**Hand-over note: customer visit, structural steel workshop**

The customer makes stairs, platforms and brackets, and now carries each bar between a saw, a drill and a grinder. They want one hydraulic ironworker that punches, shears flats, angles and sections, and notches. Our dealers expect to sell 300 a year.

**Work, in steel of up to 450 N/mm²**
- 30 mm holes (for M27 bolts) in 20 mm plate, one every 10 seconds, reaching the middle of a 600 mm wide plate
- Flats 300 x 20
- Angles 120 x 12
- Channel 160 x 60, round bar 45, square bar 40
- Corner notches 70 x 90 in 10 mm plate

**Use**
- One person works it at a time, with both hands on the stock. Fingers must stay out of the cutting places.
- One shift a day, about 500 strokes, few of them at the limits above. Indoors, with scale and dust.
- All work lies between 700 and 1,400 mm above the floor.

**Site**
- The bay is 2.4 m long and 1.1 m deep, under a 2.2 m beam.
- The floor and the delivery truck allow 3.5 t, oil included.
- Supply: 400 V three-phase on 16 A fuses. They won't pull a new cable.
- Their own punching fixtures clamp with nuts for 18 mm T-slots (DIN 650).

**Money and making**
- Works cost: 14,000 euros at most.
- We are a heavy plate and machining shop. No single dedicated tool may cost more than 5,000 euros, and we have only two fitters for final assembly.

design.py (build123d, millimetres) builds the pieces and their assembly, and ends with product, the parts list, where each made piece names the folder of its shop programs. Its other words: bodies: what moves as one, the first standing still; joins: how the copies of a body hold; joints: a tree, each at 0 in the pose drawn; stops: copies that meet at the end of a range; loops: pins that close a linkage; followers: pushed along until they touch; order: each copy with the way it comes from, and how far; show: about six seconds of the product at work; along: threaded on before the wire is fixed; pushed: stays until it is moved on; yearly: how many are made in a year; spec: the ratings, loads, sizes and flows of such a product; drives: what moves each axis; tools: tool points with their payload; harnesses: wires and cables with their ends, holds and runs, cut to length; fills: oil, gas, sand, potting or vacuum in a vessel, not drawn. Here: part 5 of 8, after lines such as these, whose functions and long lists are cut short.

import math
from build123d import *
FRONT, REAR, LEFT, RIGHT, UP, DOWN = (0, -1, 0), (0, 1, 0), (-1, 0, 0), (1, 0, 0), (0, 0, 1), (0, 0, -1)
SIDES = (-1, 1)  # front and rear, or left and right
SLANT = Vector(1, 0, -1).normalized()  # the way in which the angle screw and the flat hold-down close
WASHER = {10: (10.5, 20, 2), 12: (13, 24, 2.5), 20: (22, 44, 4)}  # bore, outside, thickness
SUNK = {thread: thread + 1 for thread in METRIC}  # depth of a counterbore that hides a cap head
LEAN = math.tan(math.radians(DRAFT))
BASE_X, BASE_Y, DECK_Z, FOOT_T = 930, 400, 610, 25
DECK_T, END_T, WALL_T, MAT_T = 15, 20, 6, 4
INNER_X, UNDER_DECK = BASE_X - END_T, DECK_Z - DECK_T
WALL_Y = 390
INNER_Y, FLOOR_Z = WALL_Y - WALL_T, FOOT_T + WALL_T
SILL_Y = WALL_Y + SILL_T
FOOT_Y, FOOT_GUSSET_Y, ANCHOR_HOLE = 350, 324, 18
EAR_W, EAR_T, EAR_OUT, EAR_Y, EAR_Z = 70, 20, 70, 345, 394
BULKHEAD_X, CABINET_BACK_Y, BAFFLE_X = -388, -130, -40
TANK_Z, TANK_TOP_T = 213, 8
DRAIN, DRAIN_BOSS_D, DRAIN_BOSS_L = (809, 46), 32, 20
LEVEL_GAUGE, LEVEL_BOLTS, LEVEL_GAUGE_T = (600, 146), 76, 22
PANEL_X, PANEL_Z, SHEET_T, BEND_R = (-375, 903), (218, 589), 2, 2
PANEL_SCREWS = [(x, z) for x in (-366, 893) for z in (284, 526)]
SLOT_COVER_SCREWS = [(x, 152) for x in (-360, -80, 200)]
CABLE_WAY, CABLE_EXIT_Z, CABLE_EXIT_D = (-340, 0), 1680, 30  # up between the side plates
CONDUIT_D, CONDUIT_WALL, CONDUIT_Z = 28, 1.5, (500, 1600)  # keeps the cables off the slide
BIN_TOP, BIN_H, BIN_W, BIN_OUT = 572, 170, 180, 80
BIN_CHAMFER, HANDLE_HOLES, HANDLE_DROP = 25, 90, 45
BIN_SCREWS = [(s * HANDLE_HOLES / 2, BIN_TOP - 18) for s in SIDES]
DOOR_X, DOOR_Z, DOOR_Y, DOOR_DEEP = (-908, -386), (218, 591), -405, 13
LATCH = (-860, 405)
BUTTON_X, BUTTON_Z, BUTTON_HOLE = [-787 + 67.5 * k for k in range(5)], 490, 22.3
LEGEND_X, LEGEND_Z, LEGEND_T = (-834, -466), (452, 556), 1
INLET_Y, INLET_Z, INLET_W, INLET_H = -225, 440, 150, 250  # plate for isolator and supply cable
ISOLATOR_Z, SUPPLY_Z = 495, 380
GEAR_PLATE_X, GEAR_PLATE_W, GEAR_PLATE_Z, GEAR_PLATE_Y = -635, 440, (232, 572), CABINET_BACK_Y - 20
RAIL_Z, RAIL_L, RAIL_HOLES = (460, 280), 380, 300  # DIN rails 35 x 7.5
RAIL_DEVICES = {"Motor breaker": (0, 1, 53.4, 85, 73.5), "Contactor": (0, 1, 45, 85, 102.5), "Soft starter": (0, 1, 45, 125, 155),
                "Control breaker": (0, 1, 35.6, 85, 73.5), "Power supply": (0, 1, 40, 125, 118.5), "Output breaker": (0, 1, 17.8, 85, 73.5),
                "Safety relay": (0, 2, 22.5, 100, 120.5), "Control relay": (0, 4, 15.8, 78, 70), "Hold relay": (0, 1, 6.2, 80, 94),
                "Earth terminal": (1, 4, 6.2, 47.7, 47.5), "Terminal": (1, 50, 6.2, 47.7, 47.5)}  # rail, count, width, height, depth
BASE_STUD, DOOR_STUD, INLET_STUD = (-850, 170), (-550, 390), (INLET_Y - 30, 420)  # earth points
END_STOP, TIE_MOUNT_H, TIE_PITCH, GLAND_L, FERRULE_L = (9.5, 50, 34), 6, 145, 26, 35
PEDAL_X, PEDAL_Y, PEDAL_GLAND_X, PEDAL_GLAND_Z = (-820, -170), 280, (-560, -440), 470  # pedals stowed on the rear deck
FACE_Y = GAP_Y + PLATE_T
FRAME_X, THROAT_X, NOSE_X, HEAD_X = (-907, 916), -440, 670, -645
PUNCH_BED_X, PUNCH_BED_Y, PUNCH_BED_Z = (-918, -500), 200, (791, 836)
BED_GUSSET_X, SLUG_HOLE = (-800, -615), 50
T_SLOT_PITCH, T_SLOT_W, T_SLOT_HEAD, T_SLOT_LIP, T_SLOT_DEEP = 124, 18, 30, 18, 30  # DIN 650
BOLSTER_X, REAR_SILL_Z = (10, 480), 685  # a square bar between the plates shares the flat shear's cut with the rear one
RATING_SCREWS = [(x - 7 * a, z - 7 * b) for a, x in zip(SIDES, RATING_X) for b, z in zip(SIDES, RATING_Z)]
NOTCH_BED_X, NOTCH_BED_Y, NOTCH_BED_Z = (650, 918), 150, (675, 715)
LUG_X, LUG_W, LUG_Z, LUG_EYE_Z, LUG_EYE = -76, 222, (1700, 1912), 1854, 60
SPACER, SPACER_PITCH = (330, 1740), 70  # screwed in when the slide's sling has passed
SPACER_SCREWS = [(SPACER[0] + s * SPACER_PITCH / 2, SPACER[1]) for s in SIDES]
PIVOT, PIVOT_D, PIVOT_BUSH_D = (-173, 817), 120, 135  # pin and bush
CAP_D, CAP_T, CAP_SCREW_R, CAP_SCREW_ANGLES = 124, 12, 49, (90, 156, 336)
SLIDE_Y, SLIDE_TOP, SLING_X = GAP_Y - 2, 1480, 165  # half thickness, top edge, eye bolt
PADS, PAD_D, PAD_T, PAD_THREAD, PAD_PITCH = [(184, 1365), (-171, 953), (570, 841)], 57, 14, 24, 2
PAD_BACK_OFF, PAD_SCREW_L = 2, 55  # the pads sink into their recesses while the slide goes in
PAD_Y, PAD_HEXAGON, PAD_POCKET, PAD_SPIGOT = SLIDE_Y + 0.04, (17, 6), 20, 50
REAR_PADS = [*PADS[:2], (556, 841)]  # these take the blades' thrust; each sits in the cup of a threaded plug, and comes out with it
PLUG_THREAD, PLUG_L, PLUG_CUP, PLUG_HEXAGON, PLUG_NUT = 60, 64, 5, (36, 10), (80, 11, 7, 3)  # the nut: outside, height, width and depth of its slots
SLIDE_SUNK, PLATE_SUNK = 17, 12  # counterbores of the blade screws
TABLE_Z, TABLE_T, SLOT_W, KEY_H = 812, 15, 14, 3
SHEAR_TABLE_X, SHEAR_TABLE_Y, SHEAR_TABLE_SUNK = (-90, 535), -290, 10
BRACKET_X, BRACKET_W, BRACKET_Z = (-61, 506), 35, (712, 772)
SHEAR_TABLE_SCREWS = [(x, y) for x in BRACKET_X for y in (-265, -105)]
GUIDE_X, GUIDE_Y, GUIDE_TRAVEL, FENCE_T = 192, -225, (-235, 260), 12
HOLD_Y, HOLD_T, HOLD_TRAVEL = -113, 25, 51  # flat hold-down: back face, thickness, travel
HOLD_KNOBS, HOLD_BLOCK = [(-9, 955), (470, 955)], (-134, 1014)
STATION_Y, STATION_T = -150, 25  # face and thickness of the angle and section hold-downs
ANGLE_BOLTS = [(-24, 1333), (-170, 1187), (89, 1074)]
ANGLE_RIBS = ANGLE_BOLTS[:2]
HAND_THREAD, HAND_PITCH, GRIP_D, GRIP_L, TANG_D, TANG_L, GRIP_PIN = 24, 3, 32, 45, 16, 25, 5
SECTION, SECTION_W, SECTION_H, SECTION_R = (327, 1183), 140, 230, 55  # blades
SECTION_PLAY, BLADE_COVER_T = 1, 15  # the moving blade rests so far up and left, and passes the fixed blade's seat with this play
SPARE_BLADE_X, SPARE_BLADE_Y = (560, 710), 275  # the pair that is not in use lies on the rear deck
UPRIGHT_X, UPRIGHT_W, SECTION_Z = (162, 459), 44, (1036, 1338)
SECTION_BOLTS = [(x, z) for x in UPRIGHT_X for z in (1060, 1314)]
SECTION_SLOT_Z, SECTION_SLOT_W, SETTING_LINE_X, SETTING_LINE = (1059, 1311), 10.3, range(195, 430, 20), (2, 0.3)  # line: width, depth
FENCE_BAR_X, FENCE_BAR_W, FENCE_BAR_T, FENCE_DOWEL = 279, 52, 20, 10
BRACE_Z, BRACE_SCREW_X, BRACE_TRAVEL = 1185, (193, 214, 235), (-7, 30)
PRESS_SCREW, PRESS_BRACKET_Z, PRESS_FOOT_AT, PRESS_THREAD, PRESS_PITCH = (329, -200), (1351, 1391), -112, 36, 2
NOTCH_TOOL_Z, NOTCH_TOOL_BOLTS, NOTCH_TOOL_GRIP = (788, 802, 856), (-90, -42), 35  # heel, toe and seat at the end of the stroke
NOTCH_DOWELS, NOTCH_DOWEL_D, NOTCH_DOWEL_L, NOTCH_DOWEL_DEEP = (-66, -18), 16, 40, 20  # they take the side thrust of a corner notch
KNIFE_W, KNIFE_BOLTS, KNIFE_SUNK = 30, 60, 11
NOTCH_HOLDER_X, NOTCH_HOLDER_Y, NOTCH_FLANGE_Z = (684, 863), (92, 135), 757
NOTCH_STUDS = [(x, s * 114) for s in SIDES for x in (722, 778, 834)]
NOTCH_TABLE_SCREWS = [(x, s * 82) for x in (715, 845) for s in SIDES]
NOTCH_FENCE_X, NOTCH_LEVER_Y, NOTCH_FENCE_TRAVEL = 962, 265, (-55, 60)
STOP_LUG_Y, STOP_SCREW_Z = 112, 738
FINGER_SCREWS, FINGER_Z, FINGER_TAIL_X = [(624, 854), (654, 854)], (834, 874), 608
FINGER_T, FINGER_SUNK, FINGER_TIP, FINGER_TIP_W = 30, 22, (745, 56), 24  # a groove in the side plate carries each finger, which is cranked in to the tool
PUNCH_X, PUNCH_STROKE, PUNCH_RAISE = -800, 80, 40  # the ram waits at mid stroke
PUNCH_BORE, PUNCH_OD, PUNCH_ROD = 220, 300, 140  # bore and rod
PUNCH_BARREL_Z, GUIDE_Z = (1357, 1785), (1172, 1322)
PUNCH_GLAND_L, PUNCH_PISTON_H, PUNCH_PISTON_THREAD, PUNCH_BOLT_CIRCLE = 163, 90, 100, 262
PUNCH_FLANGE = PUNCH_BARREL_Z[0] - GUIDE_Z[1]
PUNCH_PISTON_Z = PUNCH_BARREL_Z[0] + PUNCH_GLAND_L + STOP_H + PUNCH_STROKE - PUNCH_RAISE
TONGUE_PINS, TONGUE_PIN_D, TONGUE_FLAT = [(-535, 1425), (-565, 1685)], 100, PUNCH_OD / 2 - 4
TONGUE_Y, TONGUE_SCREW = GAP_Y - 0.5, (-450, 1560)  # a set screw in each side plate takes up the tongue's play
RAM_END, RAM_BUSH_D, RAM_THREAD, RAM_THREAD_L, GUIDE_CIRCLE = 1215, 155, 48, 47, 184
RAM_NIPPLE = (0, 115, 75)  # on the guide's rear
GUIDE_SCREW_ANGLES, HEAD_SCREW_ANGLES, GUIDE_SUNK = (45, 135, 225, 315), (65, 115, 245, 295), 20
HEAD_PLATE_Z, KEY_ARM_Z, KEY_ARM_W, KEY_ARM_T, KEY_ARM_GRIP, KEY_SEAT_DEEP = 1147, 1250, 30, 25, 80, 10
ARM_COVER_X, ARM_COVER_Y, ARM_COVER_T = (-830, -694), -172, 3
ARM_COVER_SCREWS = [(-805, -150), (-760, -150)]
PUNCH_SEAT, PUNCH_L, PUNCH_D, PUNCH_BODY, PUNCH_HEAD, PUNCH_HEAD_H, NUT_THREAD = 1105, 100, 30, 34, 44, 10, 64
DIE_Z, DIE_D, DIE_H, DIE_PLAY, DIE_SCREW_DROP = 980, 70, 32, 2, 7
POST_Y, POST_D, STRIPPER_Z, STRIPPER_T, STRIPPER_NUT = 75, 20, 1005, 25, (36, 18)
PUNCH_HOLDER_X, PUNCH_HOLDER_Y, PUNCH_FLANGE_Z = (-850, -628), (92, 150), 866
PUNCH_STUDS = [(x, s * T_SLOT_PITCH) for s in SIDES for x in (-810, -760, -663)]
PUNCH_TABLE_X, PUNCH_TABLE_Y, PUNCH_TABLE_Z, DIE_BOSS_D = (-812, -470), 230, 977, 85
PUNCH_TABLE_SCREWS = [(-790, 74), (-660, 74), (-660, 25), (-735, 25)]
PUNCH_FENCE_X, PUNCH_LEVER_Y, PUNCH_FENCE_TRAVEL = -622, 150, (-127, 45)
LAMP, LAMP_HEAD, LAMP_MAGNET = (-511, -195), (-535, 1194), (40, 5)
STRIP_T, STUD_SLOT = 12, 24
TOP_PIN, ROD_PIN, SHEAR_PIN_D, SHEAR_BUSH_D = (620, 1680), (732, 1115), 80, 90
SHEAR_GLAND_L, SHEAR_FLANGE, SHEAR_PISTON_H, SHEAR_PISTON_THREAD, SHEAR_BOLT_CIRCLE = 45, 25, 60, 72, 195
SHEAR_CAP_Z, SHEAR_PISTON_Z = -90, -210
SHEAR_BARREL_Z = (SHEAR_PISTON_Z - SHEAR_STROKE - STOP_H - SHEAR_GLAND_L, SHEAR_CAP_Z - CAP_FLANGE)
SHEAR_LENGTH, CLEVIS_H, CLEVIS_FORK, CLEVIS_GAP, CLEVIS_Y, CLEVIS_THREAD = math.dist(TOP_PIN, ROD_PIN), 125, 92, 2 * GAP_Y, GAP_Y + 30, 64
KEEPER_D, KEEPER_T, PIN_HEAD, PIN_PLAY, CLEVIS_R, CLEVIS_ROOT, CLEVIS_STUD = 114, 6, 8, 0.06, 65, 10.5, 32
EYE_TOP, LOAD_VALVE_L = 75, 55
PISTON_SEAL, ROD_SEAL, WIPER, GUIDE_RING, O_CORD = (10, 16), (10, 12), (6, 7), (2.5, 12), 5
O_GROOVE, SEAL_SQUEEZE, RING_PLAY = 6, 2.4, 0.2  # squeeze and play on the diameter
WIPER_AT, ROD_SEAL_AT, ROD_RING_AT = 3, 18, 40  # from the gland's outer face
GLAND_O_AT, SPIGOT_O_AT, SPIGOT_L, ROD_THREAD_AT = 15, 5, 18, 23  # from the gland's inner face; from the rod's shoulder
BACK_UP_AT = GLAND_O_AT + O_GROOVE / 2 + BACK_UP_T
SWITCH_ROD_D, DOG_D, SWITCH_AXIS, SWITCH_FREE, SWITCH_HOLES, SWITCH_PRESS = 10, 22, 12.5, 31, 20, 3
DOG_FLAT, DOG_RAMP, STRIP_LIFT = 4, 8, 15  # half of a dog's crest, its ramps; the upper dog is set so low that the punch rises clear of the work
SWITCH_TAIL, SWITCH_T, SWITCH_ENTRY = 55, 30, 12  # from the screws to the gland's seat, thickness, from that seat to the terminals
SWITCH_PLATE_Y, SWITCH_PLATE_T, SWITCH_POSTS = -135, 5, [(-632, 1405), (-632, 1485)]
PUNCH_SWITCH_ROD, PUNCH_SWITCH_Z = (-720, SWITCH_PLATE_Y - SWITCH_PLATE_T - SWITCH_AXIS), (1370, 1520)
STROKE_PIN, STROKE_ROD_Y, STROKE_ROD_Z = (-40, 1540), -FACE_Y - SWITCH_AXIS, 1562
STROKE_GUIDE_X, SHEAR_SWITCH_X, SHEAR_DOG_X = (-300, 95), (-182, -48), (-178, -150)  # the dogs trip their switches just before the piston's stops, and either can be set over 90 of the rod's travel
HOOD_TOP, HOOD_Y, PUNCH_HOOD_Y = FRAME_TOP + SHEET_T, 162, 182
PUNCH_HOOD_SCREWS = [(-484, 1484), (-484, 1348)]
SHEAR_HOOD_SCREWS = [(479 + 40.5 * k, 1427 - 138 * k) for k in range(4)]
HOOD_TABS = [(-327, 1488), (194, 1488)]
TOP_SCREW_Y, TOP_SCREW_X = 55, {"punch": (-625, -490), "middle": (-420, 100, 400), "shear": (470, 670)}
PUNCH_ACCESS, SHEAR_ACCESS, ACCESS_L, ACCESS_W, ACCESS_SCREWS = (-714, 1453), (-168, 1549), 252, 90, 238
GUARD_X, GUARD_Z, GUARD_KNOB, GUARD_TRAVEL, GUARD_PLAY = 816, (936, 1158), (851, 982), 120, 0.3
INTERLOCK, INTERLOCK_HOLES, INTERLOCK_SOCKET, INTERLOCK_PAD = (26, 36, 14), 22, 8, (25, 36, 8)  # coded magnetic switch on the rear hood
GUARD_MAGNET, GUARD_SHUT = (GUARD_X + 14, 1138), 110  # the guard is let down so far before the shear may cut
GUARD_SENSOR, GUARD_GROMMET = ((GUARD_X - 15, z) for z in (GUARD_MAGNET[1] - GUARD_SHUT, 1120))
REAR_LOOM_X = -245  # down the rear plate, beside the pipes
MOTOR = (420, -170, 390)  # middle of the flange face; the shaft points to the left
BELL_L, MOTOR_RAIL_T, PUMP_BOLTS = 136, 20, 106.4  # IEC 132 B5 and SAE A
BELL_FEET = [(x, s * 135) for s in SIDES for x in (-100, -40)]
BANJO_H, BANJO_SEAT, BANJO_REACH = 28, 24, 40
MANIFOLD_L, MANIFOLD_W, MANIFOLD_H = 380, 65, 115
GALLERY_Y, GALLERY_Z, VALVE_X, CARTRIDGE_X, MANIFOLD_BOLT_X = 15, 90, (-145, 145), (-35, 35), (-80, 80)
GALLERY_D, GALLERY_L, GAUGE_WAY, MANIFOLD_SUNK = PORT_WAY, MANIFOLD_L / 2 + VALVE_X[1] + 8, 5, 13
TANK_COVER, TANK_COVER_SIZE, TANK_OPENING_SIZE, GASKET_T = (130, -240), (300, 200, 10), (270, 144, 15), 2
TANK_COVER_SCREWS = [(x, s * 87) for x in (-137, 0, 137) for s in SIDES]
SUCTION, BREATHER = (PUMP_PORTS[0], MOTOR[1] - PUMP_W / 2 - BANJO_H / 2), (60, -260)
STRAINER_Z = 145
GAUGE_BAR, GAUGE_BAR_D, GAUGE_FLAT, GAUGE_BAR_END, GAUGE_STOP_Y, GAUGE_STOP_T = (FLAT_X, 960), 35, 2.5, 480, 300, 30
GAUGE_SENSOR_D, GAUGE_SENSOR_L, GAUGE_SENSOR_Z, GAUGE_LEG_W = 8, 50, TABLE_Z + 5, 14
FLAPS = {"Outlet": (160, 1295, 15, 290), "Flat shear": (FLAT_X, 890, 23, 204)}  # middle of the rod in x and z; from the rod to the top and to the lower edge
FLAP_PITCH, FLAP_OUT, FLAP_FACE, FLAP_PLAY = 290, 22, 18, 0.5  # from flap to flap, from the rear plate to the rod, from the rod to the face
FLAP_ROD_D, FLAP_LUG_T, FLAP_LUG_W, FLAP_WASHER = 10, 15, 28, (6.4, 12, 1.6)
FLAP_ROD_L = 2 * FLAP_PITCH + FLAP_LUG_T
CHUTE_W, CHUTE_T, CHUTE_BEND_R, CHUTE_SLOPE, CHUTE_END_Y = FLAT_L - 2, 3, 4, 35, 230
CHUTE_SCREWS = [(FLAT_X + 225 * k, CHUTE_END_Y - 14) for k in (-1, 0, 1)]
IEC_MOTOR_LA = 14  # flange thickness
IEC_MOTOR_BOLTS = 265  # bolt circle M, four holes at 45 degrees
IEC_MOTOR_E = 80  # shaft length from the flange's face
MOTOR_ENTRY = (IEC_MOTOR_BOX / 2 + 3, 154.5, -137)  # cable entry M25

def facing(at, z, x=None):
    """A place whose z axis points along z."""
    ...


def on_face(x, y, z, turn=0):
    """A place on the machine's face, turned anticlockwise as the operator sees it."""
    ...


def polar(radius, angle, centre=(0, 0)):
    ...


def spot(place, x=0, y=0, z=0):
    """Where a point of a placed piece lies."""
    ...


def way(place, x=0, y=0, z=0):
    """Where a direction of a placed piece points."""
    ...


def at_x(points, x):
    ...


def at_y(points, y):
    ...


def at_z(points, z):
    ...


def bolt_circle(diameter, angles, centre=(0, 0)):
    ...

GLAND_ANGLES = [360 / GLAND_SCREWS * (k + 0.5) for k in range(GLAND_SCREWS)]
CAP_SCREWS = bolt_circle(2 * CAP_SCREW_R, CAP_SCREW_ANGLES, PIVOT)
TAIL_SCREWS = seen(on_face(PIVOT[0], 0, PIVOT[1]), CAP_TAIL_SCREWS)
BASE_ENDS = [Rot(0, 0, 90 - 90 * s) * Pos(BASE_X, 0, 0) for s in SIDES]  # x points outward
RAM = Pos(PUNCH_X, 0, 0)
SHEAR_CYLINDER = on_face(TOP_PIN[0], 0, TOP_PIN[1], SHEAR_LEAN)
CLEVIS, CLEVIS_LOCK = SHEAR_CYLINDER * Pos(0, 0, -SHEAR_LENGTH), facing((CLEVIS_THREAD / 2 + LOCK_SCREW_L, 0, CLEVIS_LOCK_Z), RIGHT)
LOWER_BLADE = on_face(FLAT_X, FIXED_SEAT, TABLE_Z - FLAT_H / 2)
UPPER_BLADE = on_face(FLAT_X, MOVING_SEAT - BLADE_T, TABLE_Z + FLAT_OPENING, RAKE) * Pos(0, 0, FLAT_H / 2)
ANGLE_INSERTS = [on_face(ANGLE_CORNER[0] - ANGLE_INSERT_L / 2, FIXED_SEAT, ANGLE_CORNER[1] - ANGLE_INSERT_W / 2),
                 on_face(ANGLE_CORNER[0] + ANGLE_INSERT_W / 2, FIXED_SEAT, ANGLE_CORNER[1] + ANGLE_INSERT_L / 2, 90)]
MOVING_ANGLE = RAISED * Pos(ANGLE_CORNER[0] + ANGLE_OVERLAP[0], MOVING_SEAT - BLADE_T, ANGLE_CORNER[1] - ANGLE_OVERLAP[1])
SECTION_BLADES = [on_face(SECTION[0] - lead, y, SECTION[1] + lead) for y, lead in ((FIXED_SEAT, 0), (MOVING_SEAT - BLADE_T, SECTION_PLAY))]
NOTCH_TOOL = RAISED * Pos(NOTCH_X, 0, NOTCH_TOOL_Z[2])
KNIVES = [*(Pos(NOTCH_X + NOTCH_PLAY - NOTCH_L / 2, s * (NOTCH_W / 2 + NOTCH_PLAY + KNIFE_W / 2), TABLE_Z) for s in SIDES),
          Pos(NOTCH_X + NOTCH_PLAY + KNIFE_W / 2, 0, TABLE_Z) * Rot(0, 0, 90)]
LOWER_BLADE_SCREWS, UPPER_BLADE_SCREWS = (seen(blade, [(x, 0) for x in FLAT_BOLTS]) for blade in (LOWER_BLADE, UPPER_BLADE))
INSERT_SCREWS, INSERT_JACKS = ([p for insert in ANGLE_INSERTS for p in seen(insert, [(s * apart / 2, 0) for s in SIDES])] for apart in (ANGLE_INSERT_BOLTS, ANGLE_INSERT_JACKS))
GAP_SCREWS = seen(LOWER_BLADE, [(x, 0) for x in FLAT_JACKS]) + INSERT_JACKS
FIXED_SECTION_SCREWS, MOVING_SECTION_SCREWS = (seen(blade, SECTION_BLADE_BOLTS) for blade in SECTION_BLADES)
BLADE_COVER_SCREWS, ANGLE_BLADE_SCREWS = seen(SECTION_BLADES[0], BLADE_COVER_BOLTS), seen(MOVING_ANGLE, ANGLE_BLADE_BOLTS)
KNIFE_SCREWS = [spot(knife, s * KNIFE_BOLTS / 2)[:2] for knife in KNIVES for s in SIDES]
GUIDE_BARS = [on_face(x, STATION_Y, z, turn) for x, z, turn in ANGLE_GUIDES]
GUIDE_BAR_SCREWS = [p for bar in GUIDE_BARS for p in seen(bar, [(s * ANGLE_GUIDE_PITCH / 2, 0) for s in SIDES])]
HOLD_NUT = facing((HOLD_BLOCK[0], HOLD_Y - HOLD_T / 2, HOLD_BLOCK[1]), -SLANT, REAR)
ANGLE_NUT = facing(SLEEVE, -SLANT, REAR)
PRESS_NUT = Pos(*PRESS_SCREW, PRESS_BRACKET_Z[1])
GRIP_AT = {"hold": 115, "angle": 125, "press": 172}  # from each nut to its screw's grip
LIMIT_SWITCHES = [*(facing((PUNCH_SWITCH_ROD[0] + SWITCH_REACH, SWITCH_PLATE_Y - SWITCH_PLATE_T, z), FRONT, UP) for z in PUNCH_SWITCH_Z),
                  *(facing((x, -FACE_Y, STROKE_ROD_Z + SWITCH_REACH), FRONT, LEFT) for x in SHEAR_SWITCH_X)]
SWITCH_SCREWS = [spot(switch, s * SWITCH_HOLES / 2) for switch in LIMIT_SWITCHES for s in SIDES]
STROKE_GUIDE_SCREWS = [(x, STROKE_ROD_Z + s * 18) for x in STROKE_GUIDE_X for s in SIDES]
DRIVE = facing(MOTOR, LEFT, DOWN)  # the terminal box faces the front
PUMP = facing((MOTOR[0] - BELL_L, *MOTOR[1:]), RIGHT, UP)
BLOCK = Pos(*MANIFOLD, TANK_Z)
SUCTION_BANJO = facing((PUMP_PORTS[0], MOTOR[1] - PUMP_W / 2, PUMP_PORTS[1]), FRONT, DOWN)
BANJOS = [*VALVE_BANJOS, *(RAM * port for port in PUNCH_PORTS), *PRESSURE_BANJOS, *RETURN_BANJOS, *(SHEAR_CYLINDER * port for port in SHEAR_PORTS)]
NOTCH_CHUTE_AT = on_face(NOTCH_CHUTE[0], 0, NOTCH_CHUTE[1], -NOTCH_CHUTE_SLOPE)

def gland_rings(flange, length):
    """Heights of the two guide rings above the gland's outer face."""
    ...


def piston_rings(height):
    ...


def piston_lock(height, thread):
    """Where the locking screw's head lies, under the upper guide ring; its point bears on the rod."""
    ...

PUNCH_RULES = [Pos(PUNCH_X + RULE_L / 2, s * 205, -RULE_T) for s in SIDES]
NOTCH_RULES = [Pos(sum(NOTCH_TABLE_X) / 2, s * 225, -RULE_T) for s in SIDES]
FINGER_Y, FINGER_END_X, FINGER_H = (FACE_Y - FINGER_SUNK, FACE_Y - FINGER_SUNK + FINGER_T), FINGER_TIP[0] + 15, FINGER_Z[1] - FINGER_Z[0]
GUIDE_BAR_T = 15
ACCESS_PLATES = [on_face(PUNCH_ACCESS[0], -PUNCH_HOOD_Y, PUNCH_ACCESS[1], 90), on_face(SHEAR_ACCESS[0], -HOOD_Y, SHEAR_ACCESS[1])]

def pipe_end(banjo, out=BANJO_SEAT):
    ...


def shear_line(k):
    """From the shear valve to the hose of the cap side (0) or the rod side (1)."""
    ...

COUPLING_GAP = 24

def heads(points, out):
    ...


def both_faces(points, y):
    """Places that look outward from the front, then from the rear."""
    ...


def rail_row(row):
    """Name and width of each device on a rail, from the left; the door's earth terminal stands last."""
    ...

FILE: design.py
def on_rail(name):
    """The devices stand side by side, about the rail's middle."""
    row = RAIL_DEVICES[name][0]
    names, widths = zip(*rail_row(row))
    return [RAILS[row] * Pos(sum(widths[:k]) + (widths[k] - sum(widths)) / 2, 0, 2) for k in range(len(names)) if names[k] == name]


PUNCH_GLAND, PUNCH_PISTON, TOOL = (RAM * Pos(0, 0, z) for z in (GUIDE_Z[1], PUNCH_PISTON_Z, PUNCH_SEAT))
SHEAR_GLAND, SHEAR_PISTON = (SHEAR_CYLINDER * Pos(0, 0, z) for z in (SHEAR_BARREL_Z[0] - SHEAR_FLANGE, SHEAR_PISTON_Z))
KEEPERS = heads(at_y([ROD_PIN], CLEVIS_Y) + at_y([TOP_PIN, *TONGUE_PINS], FACE_Y), REAR)
PIN_NIPPLES = heads(at_y([ROD_PIN], -CLEVIS_Y - PIN_HEAD) + at_y([TOP_PIN], -FACE_Y - PIN_HEAD), FRONT)
RAM_GUIDE = RAM * Pos(0, 0, GUIDE_Z[0])
GRIPS = [nut * Pos(0, 0, z) for nut, z in zip((HOLD_NUT, ANGLE_NUT, PRESS_NUT), GRIP_AT.values())]
PRESS_FOOT = PRESS_NUT * facing((0, 0, PRESS_FOOT_AT), DOWN, RIGHT)
LEVERS = [*(Pos(PUNCH_FENCE_X, s * PUNCH_LEVER_Y, PUNCH_TABLE_Z + FENCE_T) for s in SIDES),
          *(Pos(NOTCH_FENCE_X, s * NOTCH_LEVER_Y, TABLE_Z + FENCE_T) for s in SIDES), Pos(GUIDE_X, GUIDE_Y, TABLE_Z + FENCE_T) * Rot(0, 0, 160)]
DOGS = [*(facing((*PUNCH_SWITCH_ROD, z), UP, FRONT) for z in (PUNCH_SWITCH_Z[0] + PUNCH_STROKE - PUNCH_RAISE, PUNCH_SWITCH_Z[1] - STRIP_LIFT)),
        *(facing((x, STROKE_ROD_Y, STROKE_ROD_Z), RIGHT, FRONT) for x in SHEAR_DOG_X)]
SWITCHES_PRESSED = (0, 0, SWITCH_PRESS, 0)  # the shear waits on its upper limit; the punch is inched down from its own
CARTRIDGES = [BLOCK * facing((x, -MANIFOLD_W / 2, GALLERY_Z), FRONT, UP) for x in CARTRIDGE_X]
UNIONS = [facing(shear_line(k)[-1], RIGHT, REAR) for k in range(2)]
COVER_TOP = TANK_Z + GASKET_T + WALL_T
BUTTONS = [facing((x, DOOR_Y - LEGEND_T, BUTTON_Z), FRONT, RIGHT) for x in BUTTON_X]
LATCH_AT = facing((LATCH[0], DOOR_Y, LATCH[1]), FRONT, RIGHT)
ISOLATOR_AT, SUPPLY_AT = (facing((-BASE_X - SHEET_T, INLET_Y, z), LEFT, FRONT) for z in (ISOLATOR_Z, SUPPLY_Z))
RAILS = [facing((GEAR_PLATE_X, GEAR_PLATE_Y - SHEET_T, z), FRONT, RIGHT) for z in RAIL_Z]
END_STOPS = [RAILS[row] * Pos(s * (sum(width for _, width in rail_row(row)) + END_STOP[0]) / 2, 0, 2) for row in (0, 1) for s in SIDES]
SWITCH_GLANDS = [switch * facing((0, -SWITCH_TAIL, SWITCH_T / 2), FRONT, RIGHT) for switch in LIMIT_SWITCHES]
LOAD_VALVE = facing(pipe_end(BANJOS[-2], BANJO_REACH), way(BANJOS[-2], x=1))
STANDPIPES = [facing(pipe_end(BANJOS[-1], BANJO_REACH), way(BANJOS[-1], x=1)), LOAD_VALVE * Pos(0, 0, LOAD_VALVE_L)]
TIE_MOUNTS = {  # by the piece that they stick to
    "Front plate": {name: facing((x, -FACE_Y, z), FRONT, along) for name, x, z, along in (
        ("throat", -580, 1340, UP), ("cheek", -590, 1478, (1, 0, 2)), ("head", -510, 1565, (3, 0, 2)), ("brow", -430, 1630, (3, 0, 2)),
        ("crown", -130, 1745, LEFT), ("switches", -255, 1725, LEFT), ("keel", CABLE_WAY[0], 490, UP))},
    "Rear plate": {name: facing((x, FACE_Y, z), REAR, along) for name, x, z, along in (
        *((f"nose {k + 1}", *polar(TIE_PITCH * k, 105.5, (593, 1140)), (-1, 0, 3.6)) for k in range(3)), *((f"hood {k + 1}", 428 - TIE_PITCH * k, 1525, LEFT) for k in range(5)),
        ("gauge", -175, 1015, (-2, 0, 1)), *((f"riser {k + 1}", REAR_LOOM_X, 1430 - TIE_PITCH * k, DOWN) for k in range(7)))},
    "Deck": {name: facing((x, y, UNDER_DECK), DOWN, along) for name, x, y, along in (
        ("deck right", -60, -130, LEFT), ("deck middle", -170, -145, (-3, -1, 0)), ("deck left", -270, -200, (-1, -1, 0)))},
    "Tank top": {f"tank {k + 1}": facing((470 - TIE_PITCH * k, -362, TANK_Z), UP, LEFT) for k in range(5)},
    "Bulkhead": {**{name: facing((BULKHEAD_X, -335 + 30 * k, 370), LEFT, DOWN) for k, name in enumerate(("motor", "valves", "frame"))},
                 "jamb": facing((BULKHEAD_X, -355, 300), LEFT, DOWN)},
    "Base floor": {"floor": facing((-600, -260, FLOOR_Z), UP, (-3, 1, 0))},
    "Door": {f"button {k}": facing((x + 45, DOOR_Y + SHEET_T, BUTTON_Z - 65), REAR, RIGHT) for k, x in enumerate(BUTTON_X, 1)},
    "Left end plate": {"inlet": facing((-INNER_X, INLET_Y - 10, 322), RIGHT, (0, -2, 1))},
    "Rear shear hood": {f"guard {k}": facing(at, FRONT, LEFT) for k, at in enumerate(at_y([(740, 1130), (665, 1115)], HOOD_Y - SHEET_T), 1)},
}
MOUNTS = {name: place for mounts in TIE_MOUNTS.values() for name, place in mounts.items()}
EARTH_STUDS = [facing((BASE_STUD[0], CABINET_BACK_Y, BASE_STUD[1]), FRONT, RIGHT), facing((DOOR_STUD[0], DOOR_Y + SHEET_T, DOOR_STUD[1]), REAR, RIGHT),
               facing((-BASE_X, *INLET_STUD), RIGHT, DOWN)]
INTERLOCK_HALVES = [facing((x, y + INTERLOCK_PAD[2], z), REAR, LEFT) for (x, z), y in ((GUARD_SENSOR, HOOD_Y), (GUARD_MAGNET, HOOD_Y + SHEET_T))]
GAUGE_SENSOR = facing((GAUGE_BAR[0], GAUGE_STOP_Y + 1, GAUGE_SENSOR_Z), REAR)  # its face lies just behind the stop's
GAUGE_LEVER = facing((GAUGE_BAR[0] - GAUGE_BAR_D / 2 + GAUGE_FLAT - 30, GAUGE_STOP_Y + GAUGE_STOP_T / 2, GAUGE_BAR[1]), LEFT, REAR)
FLAP_HINGES = [Pos(x, FACE_Y + FLAP_OUT, z) for x, z, *_ in FLAPS.values()]
FLAP_PAIRS = [[hinge * Pos(s * FLAP_PITCH / 2, 0, 0) * Rot(0, 0, 180) for s in SIDES] for hinge in FLAP_HINGES]
FLAP_ROD_ENDS = [hinge * facing((s * FLAP_ROD_L / 2, 0, 0), (s, 0, 0)) for s in SIDES for hinge in FLAP_HINGES]
FINGER_TIPS = [(FINGER_TIP[0], s * FINGER_TIP[1]) for s in SIDES]
MOTOR_GLAND = DRIVE * facing(MOTOR_ENTRY, RIGHT)
PEDALS = [Pos(x, PEDAL_Y, DECK_Z + MAT_T) for x in PEDAL_X]

PLACES = {
    # base
    "Base floor": [Pos(0, 0, FOOT_T)],
    "Front wall": [Pos(0, -WALL_Y, 0)],
    "Rear wall": [Pos(0, INNER_Y, 0)],
    "Front sill": [Pos(0, -SILL_Y, 0)],
    "Rear sill": [Pos(0, WALL_Y, 0)],
    "Drain boss": heads(at_y([DRAIN], -SILL_Y), FRONT),
    "Left end plate": [Pos(-BASE_X, 0, 0)],
    "Right end plate": [Pos(INNER_X, 0, 0)],
    "Bulkhead": [Pos(BULKHEAD_X, 0, 0)],
    "Cabinet back": [Pos(0, CABINET_BACK_Y, 0)],
    "Tank baffle": [Pos(BAFFLE_X, 0, FLOOR_Z)],
    "Tank top": [Pos(0, 0, TANK_Z)],
    "Motor rail": [Pos(MOTOR[0], MOTOR[1] + y, TANK_Z) for x, y in BELL_FEET[::2]],
    "Deck": [Pos(0, 0, DECK_Z)],
    "Foot": [end * Pos(0, s * FOOT_Y, 0) for end in BASE_ENDS for s in SIDES],
    "Foot gusset": [end * Pos(0, s * FOOT_GUSSET_Y, FOOT_T) for end in BASE_ENDS for s in SIDES],
    "Lifting ear": [end * Pos(0, s * EAR_Y, EAR_Z) for end in BASE_ENDS for s in SIDES],
    "Front mat": [Pos(0, 0, DECK_Z) * Rot(0, 0, 180)],
    "Rear mat": [Pos(0, 0, DECK_Z)],
    "Slot cover": [Pos(0, 0, DECK_Z)],
    "Slot cover screw": heads(at_z(SLOT_COVER_SCREWS, DECK_Z + SHEET_T), UP),
    "Front panel": [Pos(0, -WALL_Y, 0)],
    "Rear panel": [Pos(0, WALL_Y, 0)],
    "Panel screw": both_faces(PANEL_SCREWS, WALL_Y + SHEET_T),
    "Drain plug": heads(at_y([DRAIN], -SILL_Y - DRAIN_BOSS_L), FRONT),
    "Level gauge": [facing((LEVEL_GAUGE[0], SILL_Y, LEVEL_GAUGE[1]), REAR, RIGHT)],
    "Level gauge screw": heads([(LEVEL_GAUGE[0], SILL_Y + LEVEL_GAUGE_T, LEVEL_GAUGE[1] + s * LEVEL_BOLTS / 2) for s in SIDES], REAR),

    "Scrap bin": [Pos(BASE_X, 0, BIN_TOP)],
    "Bin floor": [Pos(BASE_X, 0, BIN_TOP - BIN_H)],
    "Bin handle": [facing((BASE_X + BIN_OUT, 0, BIN_TOP - HANDLE_DROP), RIGHT, REAR)],
    "Bin handle screw": heads([(BASE_X + BIN_OUT - SHEET_T, s * HANDLE_HOLES / 2, BIN_TOP - HANDLE_DROP) for s in SIDES], LEFT),
    "Bin screw": heads(at_x(BIN_SCREWS, BASE_X), RIGHT),
    # frame
    "Front plate": [Pos()],
    "Rear plate": [Pos()],
    "Throat core": [Pos()],
    "Blade bolster": [Pos(0, 0, REAR_SILL_Z)],
    "Cable conduit": [Pos(*CABLE_WAY, CONDUIT_Z[0])],
    "Conduit bush": [facing((*CABLE_WAY, z), out) for z, out in zip(CONDUIT_Z, (DOWN, UP))],
    "Frame spacer": [on_face(SPACER[0], 0, SPACER[1])],
    "Spacer screw": both_faces(SPACER_SCREWS, FACE_Y),
    "Lifting lug": [Pos(LUG_X, 0, 0)],
    "Slug chute": [on_face(FRAME_X[0] + 6, 0, DECK_Z + 10, 40)],
    "Punch bed": [Pos(0, 0, PUNCH_BED_Z[1])],
    "Bed gusset": [Pos(x, s * FACE_Y, PUNCH_BED_Z[0]) * Rot(0, 0, 90 - 90 * s) for s in SIDES for x in BED_GUSSET_X],
    "Notch bed": [Pos(0, 0, NOTCH_BED_Z[1])],
    "Notch chute": [NOTCH_CHUTE_AT],
    "Stop lug": [Pos(NOTCH_BED_X[0], s * STOP_LUG_Y, STOP_SCREW_Z) for s in SIDES],
    "Table bracket": [Pos(x, 0, BRACKET_Z[1]) for x in BRACKET_X],
    "Hold-down boss": heads(at_y(ANGLE_BOLTS + SECTION_BOLTS, -FACE_Y), FRONT),
    "Knob boss": heads(at_y(HOLD_KNOBS, -FACE_Y), FRONT),
    "Boss rib": [facing(p, FRONT, -SLANT) for p in at_y(ANGLE_RIBS, -FACE_Y)],
    "Screw block": [HOLD_NUT],
    "Press bracket": [Pos(0, 0, PRESS_BRACKET_Z[1])],
    "Bracket rib": [Pos(PRESS_SCREW[0] - 31, -FACE_Y, PRESS_BRACKET_Z[1])],
    "Rating plate": [Pos(0, -FACE_Y, 0)],
    "Rating plate screw": heads(at_y(RATING_SCREWS, -FACE_Y - LEGEND_T), FRONT),
    # shear slide and blades
    "Shear slide": [Pos()],
    "Pivot bush": heads(at_y([PIVOT], 0), REAR),
    "Pivot pin": [facing((PIVOT[0], 0, PIVOT[1]), REAR, RIGHT)],
    "Front pivot cap": [Pos(PIVOT[0], -FACE_Y - CAP_T / 2, PIVOT[1])],
    "Rear pivot cap": [Pos(PIVOT[0], FACE_Y + CAP_T / 2, PIVOT[1])],
    "Pivot cap screw": both_faces(CAP_SCREWS, FACE_Y + CAP_T),
    "Cap tail screw": heads(at_y(TAIL_SCREWS, FACE_Y + CAP_T), REAR),
    "Wear pad": heads(at_y(PADS, -PAD_Y), FRONT) + heads(at_y(REAR_PADS, PAD_Y), REAR),
    "Pad screw": heads(at_y(PADS, -PAD_Y - PAD_T), FRONT),
    "Pad lock nut": heads(at_y(PADS, -FACE_Y), FRONT),
    "Pad plug": heads(at_y(REAR_PADS, PAD_Y + PAD_T), REAR),
    "Plug lock nut": heads(at_y(REAR_PADS, FACE_Y), REAR),
    "Grease nipple": [*heads(at_y(PADS, -PAD_Y - PAD_T - PAD_SCREW_L), FRONT), *heads(at_y(REAR_PADS, PAD_Y + PAD_T + PLUG_L), REAR),
                      *heads(at_y([PIVOT], FACE_Y + CAP_T), REAR), *PIN_NIPPLES, RAM_GUIDE * facing(RAM_NIPPLE, REAR)],
    "Flat blade": [LOWER_BLADE, UPPER_BLADE],
    "Lower blade screw": heads(at_y(LOWER_BLADE_SCREWS, -FACE_Y), FRONT),
    "Gap screw": heads(at_y(GAP_SCREWS, -FACE_Y), FRONT),
    "Upper blade screw": heads(at_y(UPPER_BLADE_SCREWS, SLIDE_Y - SLIDE_SUNK), REAR),
    "Angle insert": ANGLE_INSERTS,
    "Angle blade": [MOVING_ANGLE],
    "Section blade": SECTION_BLADES,
    "Bar blade": [facing((x, SPARE_BLADE_Y, DECK_Z + MAT_T), FRONT, RIGHT) for x in SPARE_BLADE_X],
    "Blade spacer": SECTION_BLADES[:1],
    "Blade cover": [Pos(SECTION[0], -FACE_Y, SECTION[1])],
    "Section blade screw": heads(at_y(FIXED_SECTION_SCREWS, -FACE_Y - BLADE_COVER_T), FRONT),
    "Blade cover screw": heads(at_y(BLADE_COVER_SCREWS, -FACE_Y - BLADE_COVER_T), FRONT),
    "Fixed blade screw": heads(at_y(INSERT_SCREWS, PLATE_SUNK - FACE_Y), FRONT),
    "Moving blade screw": heads(at_y(ANGLE_BLADE_SCREWS + MOVING_SECTION_SCREWS, SLIDE_Y - SLIDE_SUNK), REAR),
    "Notch tool": [NOTCH_TOOL],
    "Notch tool screw": [NOTCH_TOOL * facing((x, 0, -NOTCH_TOOL_GRIP), DOWN) for x in NOTCH_TOOL_BOLTS],
    "Notch tool dowel": [NOTCH_TOOL * Pos(x, 0, -NOTCH_DOWEL_L / 2) for x in NOTCH_DOWELS],
    # shear cylinder
    "Shear barrel": [SHEAR_CYLINDER],
    "Shear cylinder cap": [SHEAR_CYLINDER],
    "Cylinder eye": [SHEAR_CYLINDER],
    "Eye bush": heads(at_y([TOP_PIN, ROD_PIN], 0), REAR),
    "Shear gland": [SHEAR_GLAND],
    "Shear gland screw": [SHEAR_GLAND * p for p in heads(at_z(bolt_circle(SHEAR_BOLT_CIRCLE, GLAND_ANGLES), SUNK[12]), DOWN)],
    "Shear wiper": [SHEAR_GLAND * facing((0, 0, WIPER_AT + WIPER[1]), DOWN)],
    "Shear rod seal": [SHEAR_GLAND * Pos(0, 0, ROD_SEAL_AT)],
    "Shear rod ring": [SHEAR_GLAND * Pos(0, 0, z) for z in gland_rings(SHEAR_FLANGE, SHEAR_GLAND_L)],
    "Shear back-up ring": [SHEAR_GLAND * Pos(0, 0, SHEAR_FLANGE + SHEAR_GLAND_L - BACK_UP_AT)],
    "Shear gland O-ring": [SHEAR_GLAND * Pos(0, 0, SHEAR_FLANGE + SHEAR_GLAND_L - GLAND_O_AT)],
    "Shear rod": [SHEAR_PISTON],
    "Shear piston": [SHEAR_PISTON],
    "Shear piston seal": [SHEAR_PISTON * Pos(0, 0, (SHEAR_PISTON_H - PISTON_SEAL[1]) / 2)],
    "Shear piston ring": [SHEAR_PISTON * Pos(0, 0, z) for z in piston_rings(SHEAR_PISTON_H)],
    "Shear piston O-ring": [SHEAR_PISTON * Pos(0, 0, SPIGOT_O_AT + O_GROOVE / 2)],
    "Rod clevis": [CLEVIS],
    "Top pin": heads(at_y([TOP_PIN], -FACE_Y), REAR),
    "Clevis pin": heads(at_y([ROD_PIN], -CLEVIS_Y), REAR),
    "Pin keeper": KEEPERS,
    "Keeper screw": [keeper * Pos(0, 0, KEEPER_T) for keeper in KEEPERS],
    # punch cylinder and ram
    "Punch barrel": [RAM],
    "Punch cylinder cap": [RAM],
    "Barrel tongue": [Pos()],
    "Tongue pin": heads(at_y(TONGUE_PINS, -FACE_Y), REAR),
    "Tongue screw": both_faces([TONGUE_SCREW], TONGUE_Y + 50),
    "Punch gland": [PUNCH_GLAND],
    "Punch gland screw": [PUNCH_GLAND * p for p in heads(at_z(bolt_circle(PUNCH_BOLT_CIRCLE, GLAND_ANGLES), SUNK[16]), DOWN)],
    "Punch wiper": [PUNCH_GLAND * facing((0, 0, WIPER_AT + WIPER[1]), DOWN)],
    "Punch rod seal": [PUNCH_GLAND * Pos(0, 0, ROD_SEAL_AT)],
    "Punch rod ring": [PUNCH_GLAND * Pos(0, 0, z) for z in gland_rings(PUNCH_FLANGE, PUNCH_GLAND_L)],
    "Punch back-up ring": [PUNCH_GLAND * Pos(0, 0, PUNCH_FLANGE + PUNCH_GLAND_L - BACK_UP_AT)],
    "Punch gland O-ring": [PUNCH_GLAND * Pos(0, 0, PUNCH_FLANGE + PUNCH_GLAND_L - GLAND_O_AT)],
    "Punch ram": [PUNCH_PISTON],
    "Punch piston": [PUNCH_PISTON],
    "Punch piston seal": [PUNCH_PISTON * Pos(0, 0, (PUNCH_PISTON_H - PISTON_SEAL[1]) / 2)],
    "Punch piston ring": [PUNCH_PISTON * Pos(0, 0, z) for z in piston_rings(PUNCH_PISTON_H)],
    "Punch piston O-ring": [PUNCH_PISTON * Pos(0, 0, SPIGOT_O_AT + O_GROOVE / 2)],
    "Lock screw": [PUNCH_PISTON * piston_lock(PUNCH_PISTON_H, PUNCH_PISTON_THREAD), SHEAR_PISTON * piston_lock(SHEAR_PISTON_H, SHEAR_PISTON_THREAD), CLEVIS * CLEVIS_LOCK],
    "Ram guide": [RAM_GUIDE],
    "Ram bush": [RAM_GUIDE],
    "Ram guide screw": heads(at_z(bolt_circle(GUIDE_CIRCLE, GUIDE_SCREW_ANGLES, (PUNCH_X, 0)), GUIDE_Z[0] + GUIDE_SUNK), DOWN),
    "Key arm": [RAM * Pos(0, 0, KEY_ARM_Z)],
    "Key arm screw": heads([(PUNCH_X, KEY_SEAT_DEEP - PUNCH_ROD / 2 - KEY_ARM_GRIP, KEY_ARM_Z)], FRONT),
    "Head plate": [RAM * Pos(0, 0, HEAD_PLATE_Z)],
    "Head plate screw": heads(at_z(bolt_circle(GUIDE_CIRCLE, HEAD_SCREW_ANGLES, (PUNCH_X, 0)), HEAD_PLATE_Z + SUNK[10]), DOWN),
    "Arm cover": [Pos(0, ARM_COVER_Y, 0)],
    "Arm cover nut": heads(at_z(ARM_COVER_SCREWS, GUIDE_Z[0] + ARM_COVER_T), UP),
    "Arm cover screw": heads(at_z(ARM_COVER_SCREWS, HEAD_PLATE_Z), DOWN),
    # punch tooling
    "Punch adaptor": [TOOL],
    "Punch": [TOOL],
    "Punch sleeve": [TOOL],
    "Coupling nut": [TOOL],
    "Stripper": [RAM * Pos(0, 0, STRIPPER_Z)],
    "Stripper post": [Pos(PUNCH_X, s * POST_Y, STRIPPER_Z) for s in SIDES],
    "Stripper nut": [Pos(PUNCH_X, s * POST_Y, STRIPPER_Z + STRIPPER_T) for s in SIDES],
    "Post lock nut": [Pos(PUNCH_X, s * POST_Y, HEAD_PLATE_Z - 10) for s in SIDES],
    "Punch die holder": [Pos(0, 0, PUNCH_BED_Z[1])],
    "Punch die": [RAM * Pos(0, 0, DIE_Z)],
    "Die screw": heads([(PUNCH_X - DIE_D / 2 - 16, 0, PUNCH_TABLE_Z - TABLE_T - DIE_SCREW_DROP)], LEFT),
    "Punch clamp strip": [Pos(0, y, PUNCH_FLANGE_Z) for x, y in PUNCH_STUDS[::3]],
    "T-slot nut": [Pos(x, y, PUNCH_BED_Z[1] - T_SLOT_LIP) for x, y in PUNCH_STUDS],
    "Holder stud": heads(at_z(PUNCH_STUDS, PUNCH_BED_Z[1] + 80), UP),
    "Holder nut": heads(at_z(PUNCH_STUDS, PUNCH_FLANGE_Z + STRIP_T), UP),
    "Front punch table": [Pos(0, 0, PUNCH_TABLE_Z)],
    "Rear punch table": [Pos(0, 0, PUNCH_TABLE_Z)],
    "Punch table screw": heads([(x, s * y, PUNCH_TABLE_Z - SUNK[8]) for s in SIDES for x, y in PUNCH_TABLE_SCREWS], UP),
    "Punch fence": [Pos(PUNCH_FENCE_X, 0, PUNCH_TABLE_Z)],
    "Work lamp": [Pos(*LAMP, PUNCH_TABLE_Z)],
    "Lamp magnet": [Pos(*LAMP, PUNCH_TABLE_Z)],
    # notcher
    "Notch die holder": [Pos(0, 0, NOTCH_BED_Z[1])],
    "Notch knife": KNIVES,
    "Knife screw": heads(at_z(KNIFE_SCREWS, TABLE_Z - KNIFE_SUNK), UP),
    "Notch clamp strip": [Pos(0, y, NOTCH_FLANGE_Z) for x, y in NOTCH_STUDS[::3]],
    "Notch holder screw": heads(at_z(NOTCH_STUDS, NOTCH_FLANGE_Z + STRIP_T), UP),
    "Notch setting screw": heads([(NOTCH_HOLDER_X[0] + LEAN * (STOP_SCREW_Z - 6 - NOTCH_BED_Z[1]) - 60, s * STOP_LUG_Y, STOP_SCREW_Z) for s in SIDES], LEFT),
    "Notch table": [Pos(0, 0, TABLE_Z)],
    "Notch table screw": heads(at_z(NOTCH_TABLE_SCREWS, TABLE_Z - SUNK[8]), UP),
    "Notch fence": [Pos(NOTCH_FENCE_X, 0, TABLE_Z)],
    "Notch finger": [Pos(0, 0, sum(FINGER_Z) / 2) * Rot(90 - 90 * s, 0, 0) for s in SIDES],
    "Finger screw": both_faces(FINGER_SCREWS, FINGER_Y[1]),
    "Finger tip screw": heads(at_z(FINGER_TIPS, FINGER_Z[1] + 12), UP),
    "Finger lock nut": heads(at_z(FINGER_TIPS, FINGER_Z[1]), UP),
    "Table rule": [Pos(0, 0, z) * rule for z, rules in ((PUNCH_TABLE_Z, PUNCH_RULES), (TABLE_Z, NOTCH_RULES)) for rule in rules],
    "Clamping lever": [lever * Pos(0, 0, WASHER[10][2]) for lever in LEVERS] + [GAUGE_LEVER],
    "Lever washer": LEVERS,
    "Slot nut": [Pos(spot(lever, z=-FENCE_T - TABLE_T)) for lever in LEVERS[:-1]],
    # tables and hold-downs of the shears
    "Shear table": [Pos(0, 0, TABLE_Z)],
    "Table spacer": heads(at_z(SHEAR_TABLE_SCREWS, BRACKET_Z[1]), UP),
    "Shear table screw": heads(at_z(SHEAR_TABLE_SCREWS, TABLE_Z - SHEAR_TABLE_SUNK), UP),
    "Shear guide": [Pos(GUIDE_X, GUIDE_Y, TABLE_Z)],
    "Guide key": [Pos(GUIDE_X, GUIDE_Y, TABLE_Z)],
    "Guide nut": [Pos(GUIDE_X, GUIDE_Y, TABLE_Z - TABLE_T)],
    "Flat hold-down": [Pos(0, HOLD_Y, 0)],
    "Clamp knob": heads(at_y(HOLD_KNOBS, HOLD_Y - HOLD_T), FRONT),
    "Hold-down screw": [HOLD_NUT],
    "Angle screw": [ANGLE_NUT],
    "Section screw": [PRESS_NUT],
    "Screw grip": GRIPS,
    "Press foot": [PRESS_FOOT],
    "Grip pin": [p * facing((0, 0, TANG_L / 2), RIGHT) for p in GRIPS + [PRESS_FOOT]],
    "Press nut": [PRESS_NUT],
    "Angle hold-down": [Pos(0, STATION_Y, 0)],
    "Screw sleeve": [ANGLE_NUT],
    "Angle guide bar": GUIDE_BARS,
    "Guide bar washer": heads(at_y(GUIDE_BAR_SCREWS, STATION_Y - GUIDE_BAR_T), FRONT),
    "Guide bar screw": heads(at_y(GUIDE_BAR_SCREWS, STATION_Y - GUIDE_BAR_T - WASHER[12][2]), FRONT),
    "Section upright": [Pos(x, STATION_Y, 0) for x in UPRIGHT_X],
    "Section plate": [Pos(0, STATION_Y, 0)],
    "Hold-down washer": heads(at_y(ANGLE_BOLTS + SECTION_BOLTS, STATION_Y), FRONT),
    "Hold-down bolt": heads(at_y(ANGLE_BOLTS + SECTION_BOLTS, STATION_Y - WASHER[20][2]), FRONT),
    "Section fence": [Pos(FENCE_BAR_X, STATION_Y, 0)],
    "Fence brace": [Pos(0, STATION_Y, BRACE_Z)],
    "Fence dowel": heads([(FENCE_BAR_X, STATION_Y - 14, z) for z in SECTION_SLOT_Z], REAR),
    "Brace washer": heads([(x, STATION_Y - FENCE_T, BRACE_Z) for x in BRACE_SCREW_X], FRONT),
    "Brace screw": heads([(x, STATION_Y - FENCE_T - WASHER[10][2], BRACE_Z) for x in BRACE_SCREW_X], FRONT),
    "Gauge bar": [facing((GAUGE_BAR[0], FACE_Y, GAUGE_BAR[1]), REAR, LEFT)],
    "Gauge stop": [Pos(GAUGE_BAR[0], GAUGE_STOP_Y, GAUGE_BAR[1])],
    "Gauge sensor": [GAUGE_SENSOR],
    "Gauge sensor nut": [GAUGE_SENSOR * Pos(0, 0, GAUGE_STOP_T - 1)],
    "Gauge end washer": heads(at_y([GAUGE_BAR], GAUGE_BAR_END), REAR),
    "Gauge end screw": heads(at_y([GAUGE_BAR], GAUGE_BAR_END + 4), REAR),
    # outlets of the shears
    "Flap lug": [hinge * Pos(k * FLAP_PITCH, 0, 0) for hinge in FLAP_HINGES for k in (-1, 0, 1)],
    "Outlet flap": FLAP_PAIRS[0],
    "Flat shear flap": FLAP_PAIRS[1],
    "Flap washer": [flap * facing((s * (FLAP_PITCH - FLAP_LUG_T) / 2, 0, 0), (-s, 0, 0)) for pair in FLAP_PAIRS for flap in pair for s in SIDES],
    "Flap rod": heads([spot(hinge) for hinge in FLAP_HINGES], RIGHT),
    "Flap rod washer": FLAP_ROD_ENDS,
    "Flap rod screw": [end * Pos(0, 0, FLAP_WASHER[2]) for end in FLAP_ROD_ENDS],
    "Offcut chute": [Pos()],
    "Chute screw": heads(at_z(CHUTE_SCREWS, DECK_Z + CHUTE_T), UP),
    # stroke controls
    "Punch switch rod": [Pos(*PUNCH_SWITCH_ROD, KEY_ARM_Z - 12)],
    "Shear switch rod": heads([(STROKE_GUIDE_X[0] - 120, STROKE_ROD_Y, STROKE_ROD_Z)], RIGHT),
    "Switch dog": DOGS,
    "Dog screw": [dog * facing((DOG_D / 2, 0, 0), RIGHT) for dog in DOGS] + heads([(STROKE_PIN[0], STROKE_ROD_Y - 11, STROKE_ROD_Z)], FRONT),
    "Stroke pin": heads(at_y([STROKE_PIN], -SLIDE_Y), FRONT),
    "Stroke fork": [Pos(STROKE_PIN[0], STROKE_ROD_Y, STROKE_ROD_Z)],
    "Stroke guide": [Pos(x, STROKE_ROD_Y, STROKE_ROD_Z) for x in STROKE_GUIDE_X],
    "Stroke guide screw": heads(at_y(STROKE_GUIDE_SCREWS, STROKE_ROD_Y - SWITCH_AXIS), FRONT),
    "Switch post": heads(at_y(SWITCH_POSTS, -FACE_Y), FRONT),
    "Switch plate": [Pos(0, SWITCH_PLATE_Y, 0)],
    "Switch plate screw": heads(at_y(SWITCH_POSTS, SWITCH_PLATE_Y - SWITCH_PLATE_T), FRONT),
    "Limit switch": LIMIT_SWITCHES,
    "Switch plunger": [switch * Pos(0, -pressed, 0) for switch, pressed in zip(LIMIT_SWITCHES, SWITCHES_PRESSED)],
    "Limit switch screw": heads([(x, y - SWITCH_T, z) for x, y, z in SWITCH_SCREWS], FRONT),
    # hoods
    "Front punch hood": [Pos()],
    "Rear punch hood": [Pos()],
    "Front middle hood": [Pos()],
    "Rear middle hood": [Pos()],
    "Front shear hood": [Pos()],
    "Rear shear hood": [Pos()],
    "Punch hood post": both_faces(PUNCH_HOOD_SCREWS, FACE_Y),
    "Shear hood post": both_faces(SHEAR_HOOD_SCREWS, FACE_Y),
    "Punch hood screw": both_faces(PUNCH_HOOD_SCREWS, PUNCH_HOOD_Y),
    "Shear hood screw": both_faces(SHEAR_HOOD_SCREWS, HOOD_Y),
    "Hood tab screw": heads(at_y(HOOD_TABS, -FACE_Y - SHEET_T), FRONT) + heads(at_y(HOOD_TABS[1:], FACE_Y + SHEET_T), REAR),
    "Hood top screw": heads([(x, s * TOP_SCREW_Y, HOOD_TOP) for s in SIDES for row in TOP_SCREW_X.values() for x in row], UP),
    "Access plate": ACCESS_PLATES,
    "Access screw": heads([spot(plate, s * ACCESS_SCREWS / 2, -SHEET_T) for plate in ACCESS_PLATES for s in SIDES], FRONT),
    "Access nut": heads([spot(plate, s * ACCESS_SCREWS / 2, SHEET_T) for plate in ACCESS_PLATES for s in SIDES], REAR),
    "Notch guard": [Pos()],
    "Front guard wing": [Pos()],
    "Rear guard wing": [Pos()],
    "Guard nut": both_faces([GUARD_KNOB], HOOD_Y - SHEET_T - 6.5),
    "Guard knob": both_faces([GUARD_KNOB], HOOD_Y + SHEET_T),
    "Interlock pad": INTERLOCK_HALVES,
    "Guard sensor": INTERLOCK_HALVES[:1],
    "Guard actuator": INTERLOCK_HALVES[1:],
    "Interlock screw": [half * Pos(0, s * INTERLOCK_HOLES / 2, INTERLOCK[2]) for half in INTERLOCK_HALVES for s in SIDES],

    "Hood grommet": heads(at_y([GUARD_GROMMET], HOOD_Y - SHEET_T), REAR),
    # power unit
    "Motor housing": [DRIVE],
    "Motor cowl": [DRIVE],
    "Motor shaft": [DRIVE],
    "Motor gland": [MOTOR_GLAND],
    "Bell housing": [DRIVE],
    "Motor screw": [DRIVE * p for p in heads(at_z(bolt_circle(IEC_MOTOR_BOLTS, range(45, 360, 90)), -IEC_MOTOR_LA), DOWN)],
    "Bell foot screw": heads([(MOTOR[0] + x, MOTOR[1] + y, TANK_Z + MOTOR_RAIL_T + 15) for x, y in BELL_FEET], UP),
    "Motor hub": [DRIVE * Pos(0, 0, IEC_MOTOR_E)],
    "Coupling spider": [DRIVE * Pos(0, 0, IEC_MOTOR_E)],
    "Pump hub": [PUMP * Pos(0, 0, BELL_L - IEC_MOTOR_E - COUPLING_GAP)],
    "Pump housing": [PUMP],
    "Pump shaft": [PUMP],
    "Pump screw": [PUMP * facing((0, s * PUMP_BOLTS / 2, -16), DOWN) for s in SIDES],
    "Tank gasket": [Pos(*TANK_COVER, TANK_Z)],
    "Tank cover": [Pos(*TANK_COVER, TANK_Z + GASKET_T)],
    "Tank cover screw": heads([(TANK_COVER[0] + x, TANK_COVER[1] + y, COVER_TOP) for x, y in TANK_COVER_SCREWS], UP),
    "Breather": [Pos(*BREATHER, COVER_TOP)],
    "Suction grommet": [Pos(*SUCTION, TANK_Z + GASKET_T)],
    "Suction pipe": [Pos(*SUCTION, STRAINER_Z - 16)],
    "Strainer": [Pos(*SUCTION, STRAINER_Z)],
    "Suction banjo": [SUCTION_BANJO],
    "Suction banjo bolt": [SUCTION_BANJO],
    "Manifold": [BLOCK],
    "Manifold screw": [BLOCK * Pos(x, 0, MANIFOLD_H - MANIFOLD_SUNK) for x in MANIFOLD_BOLT_X],
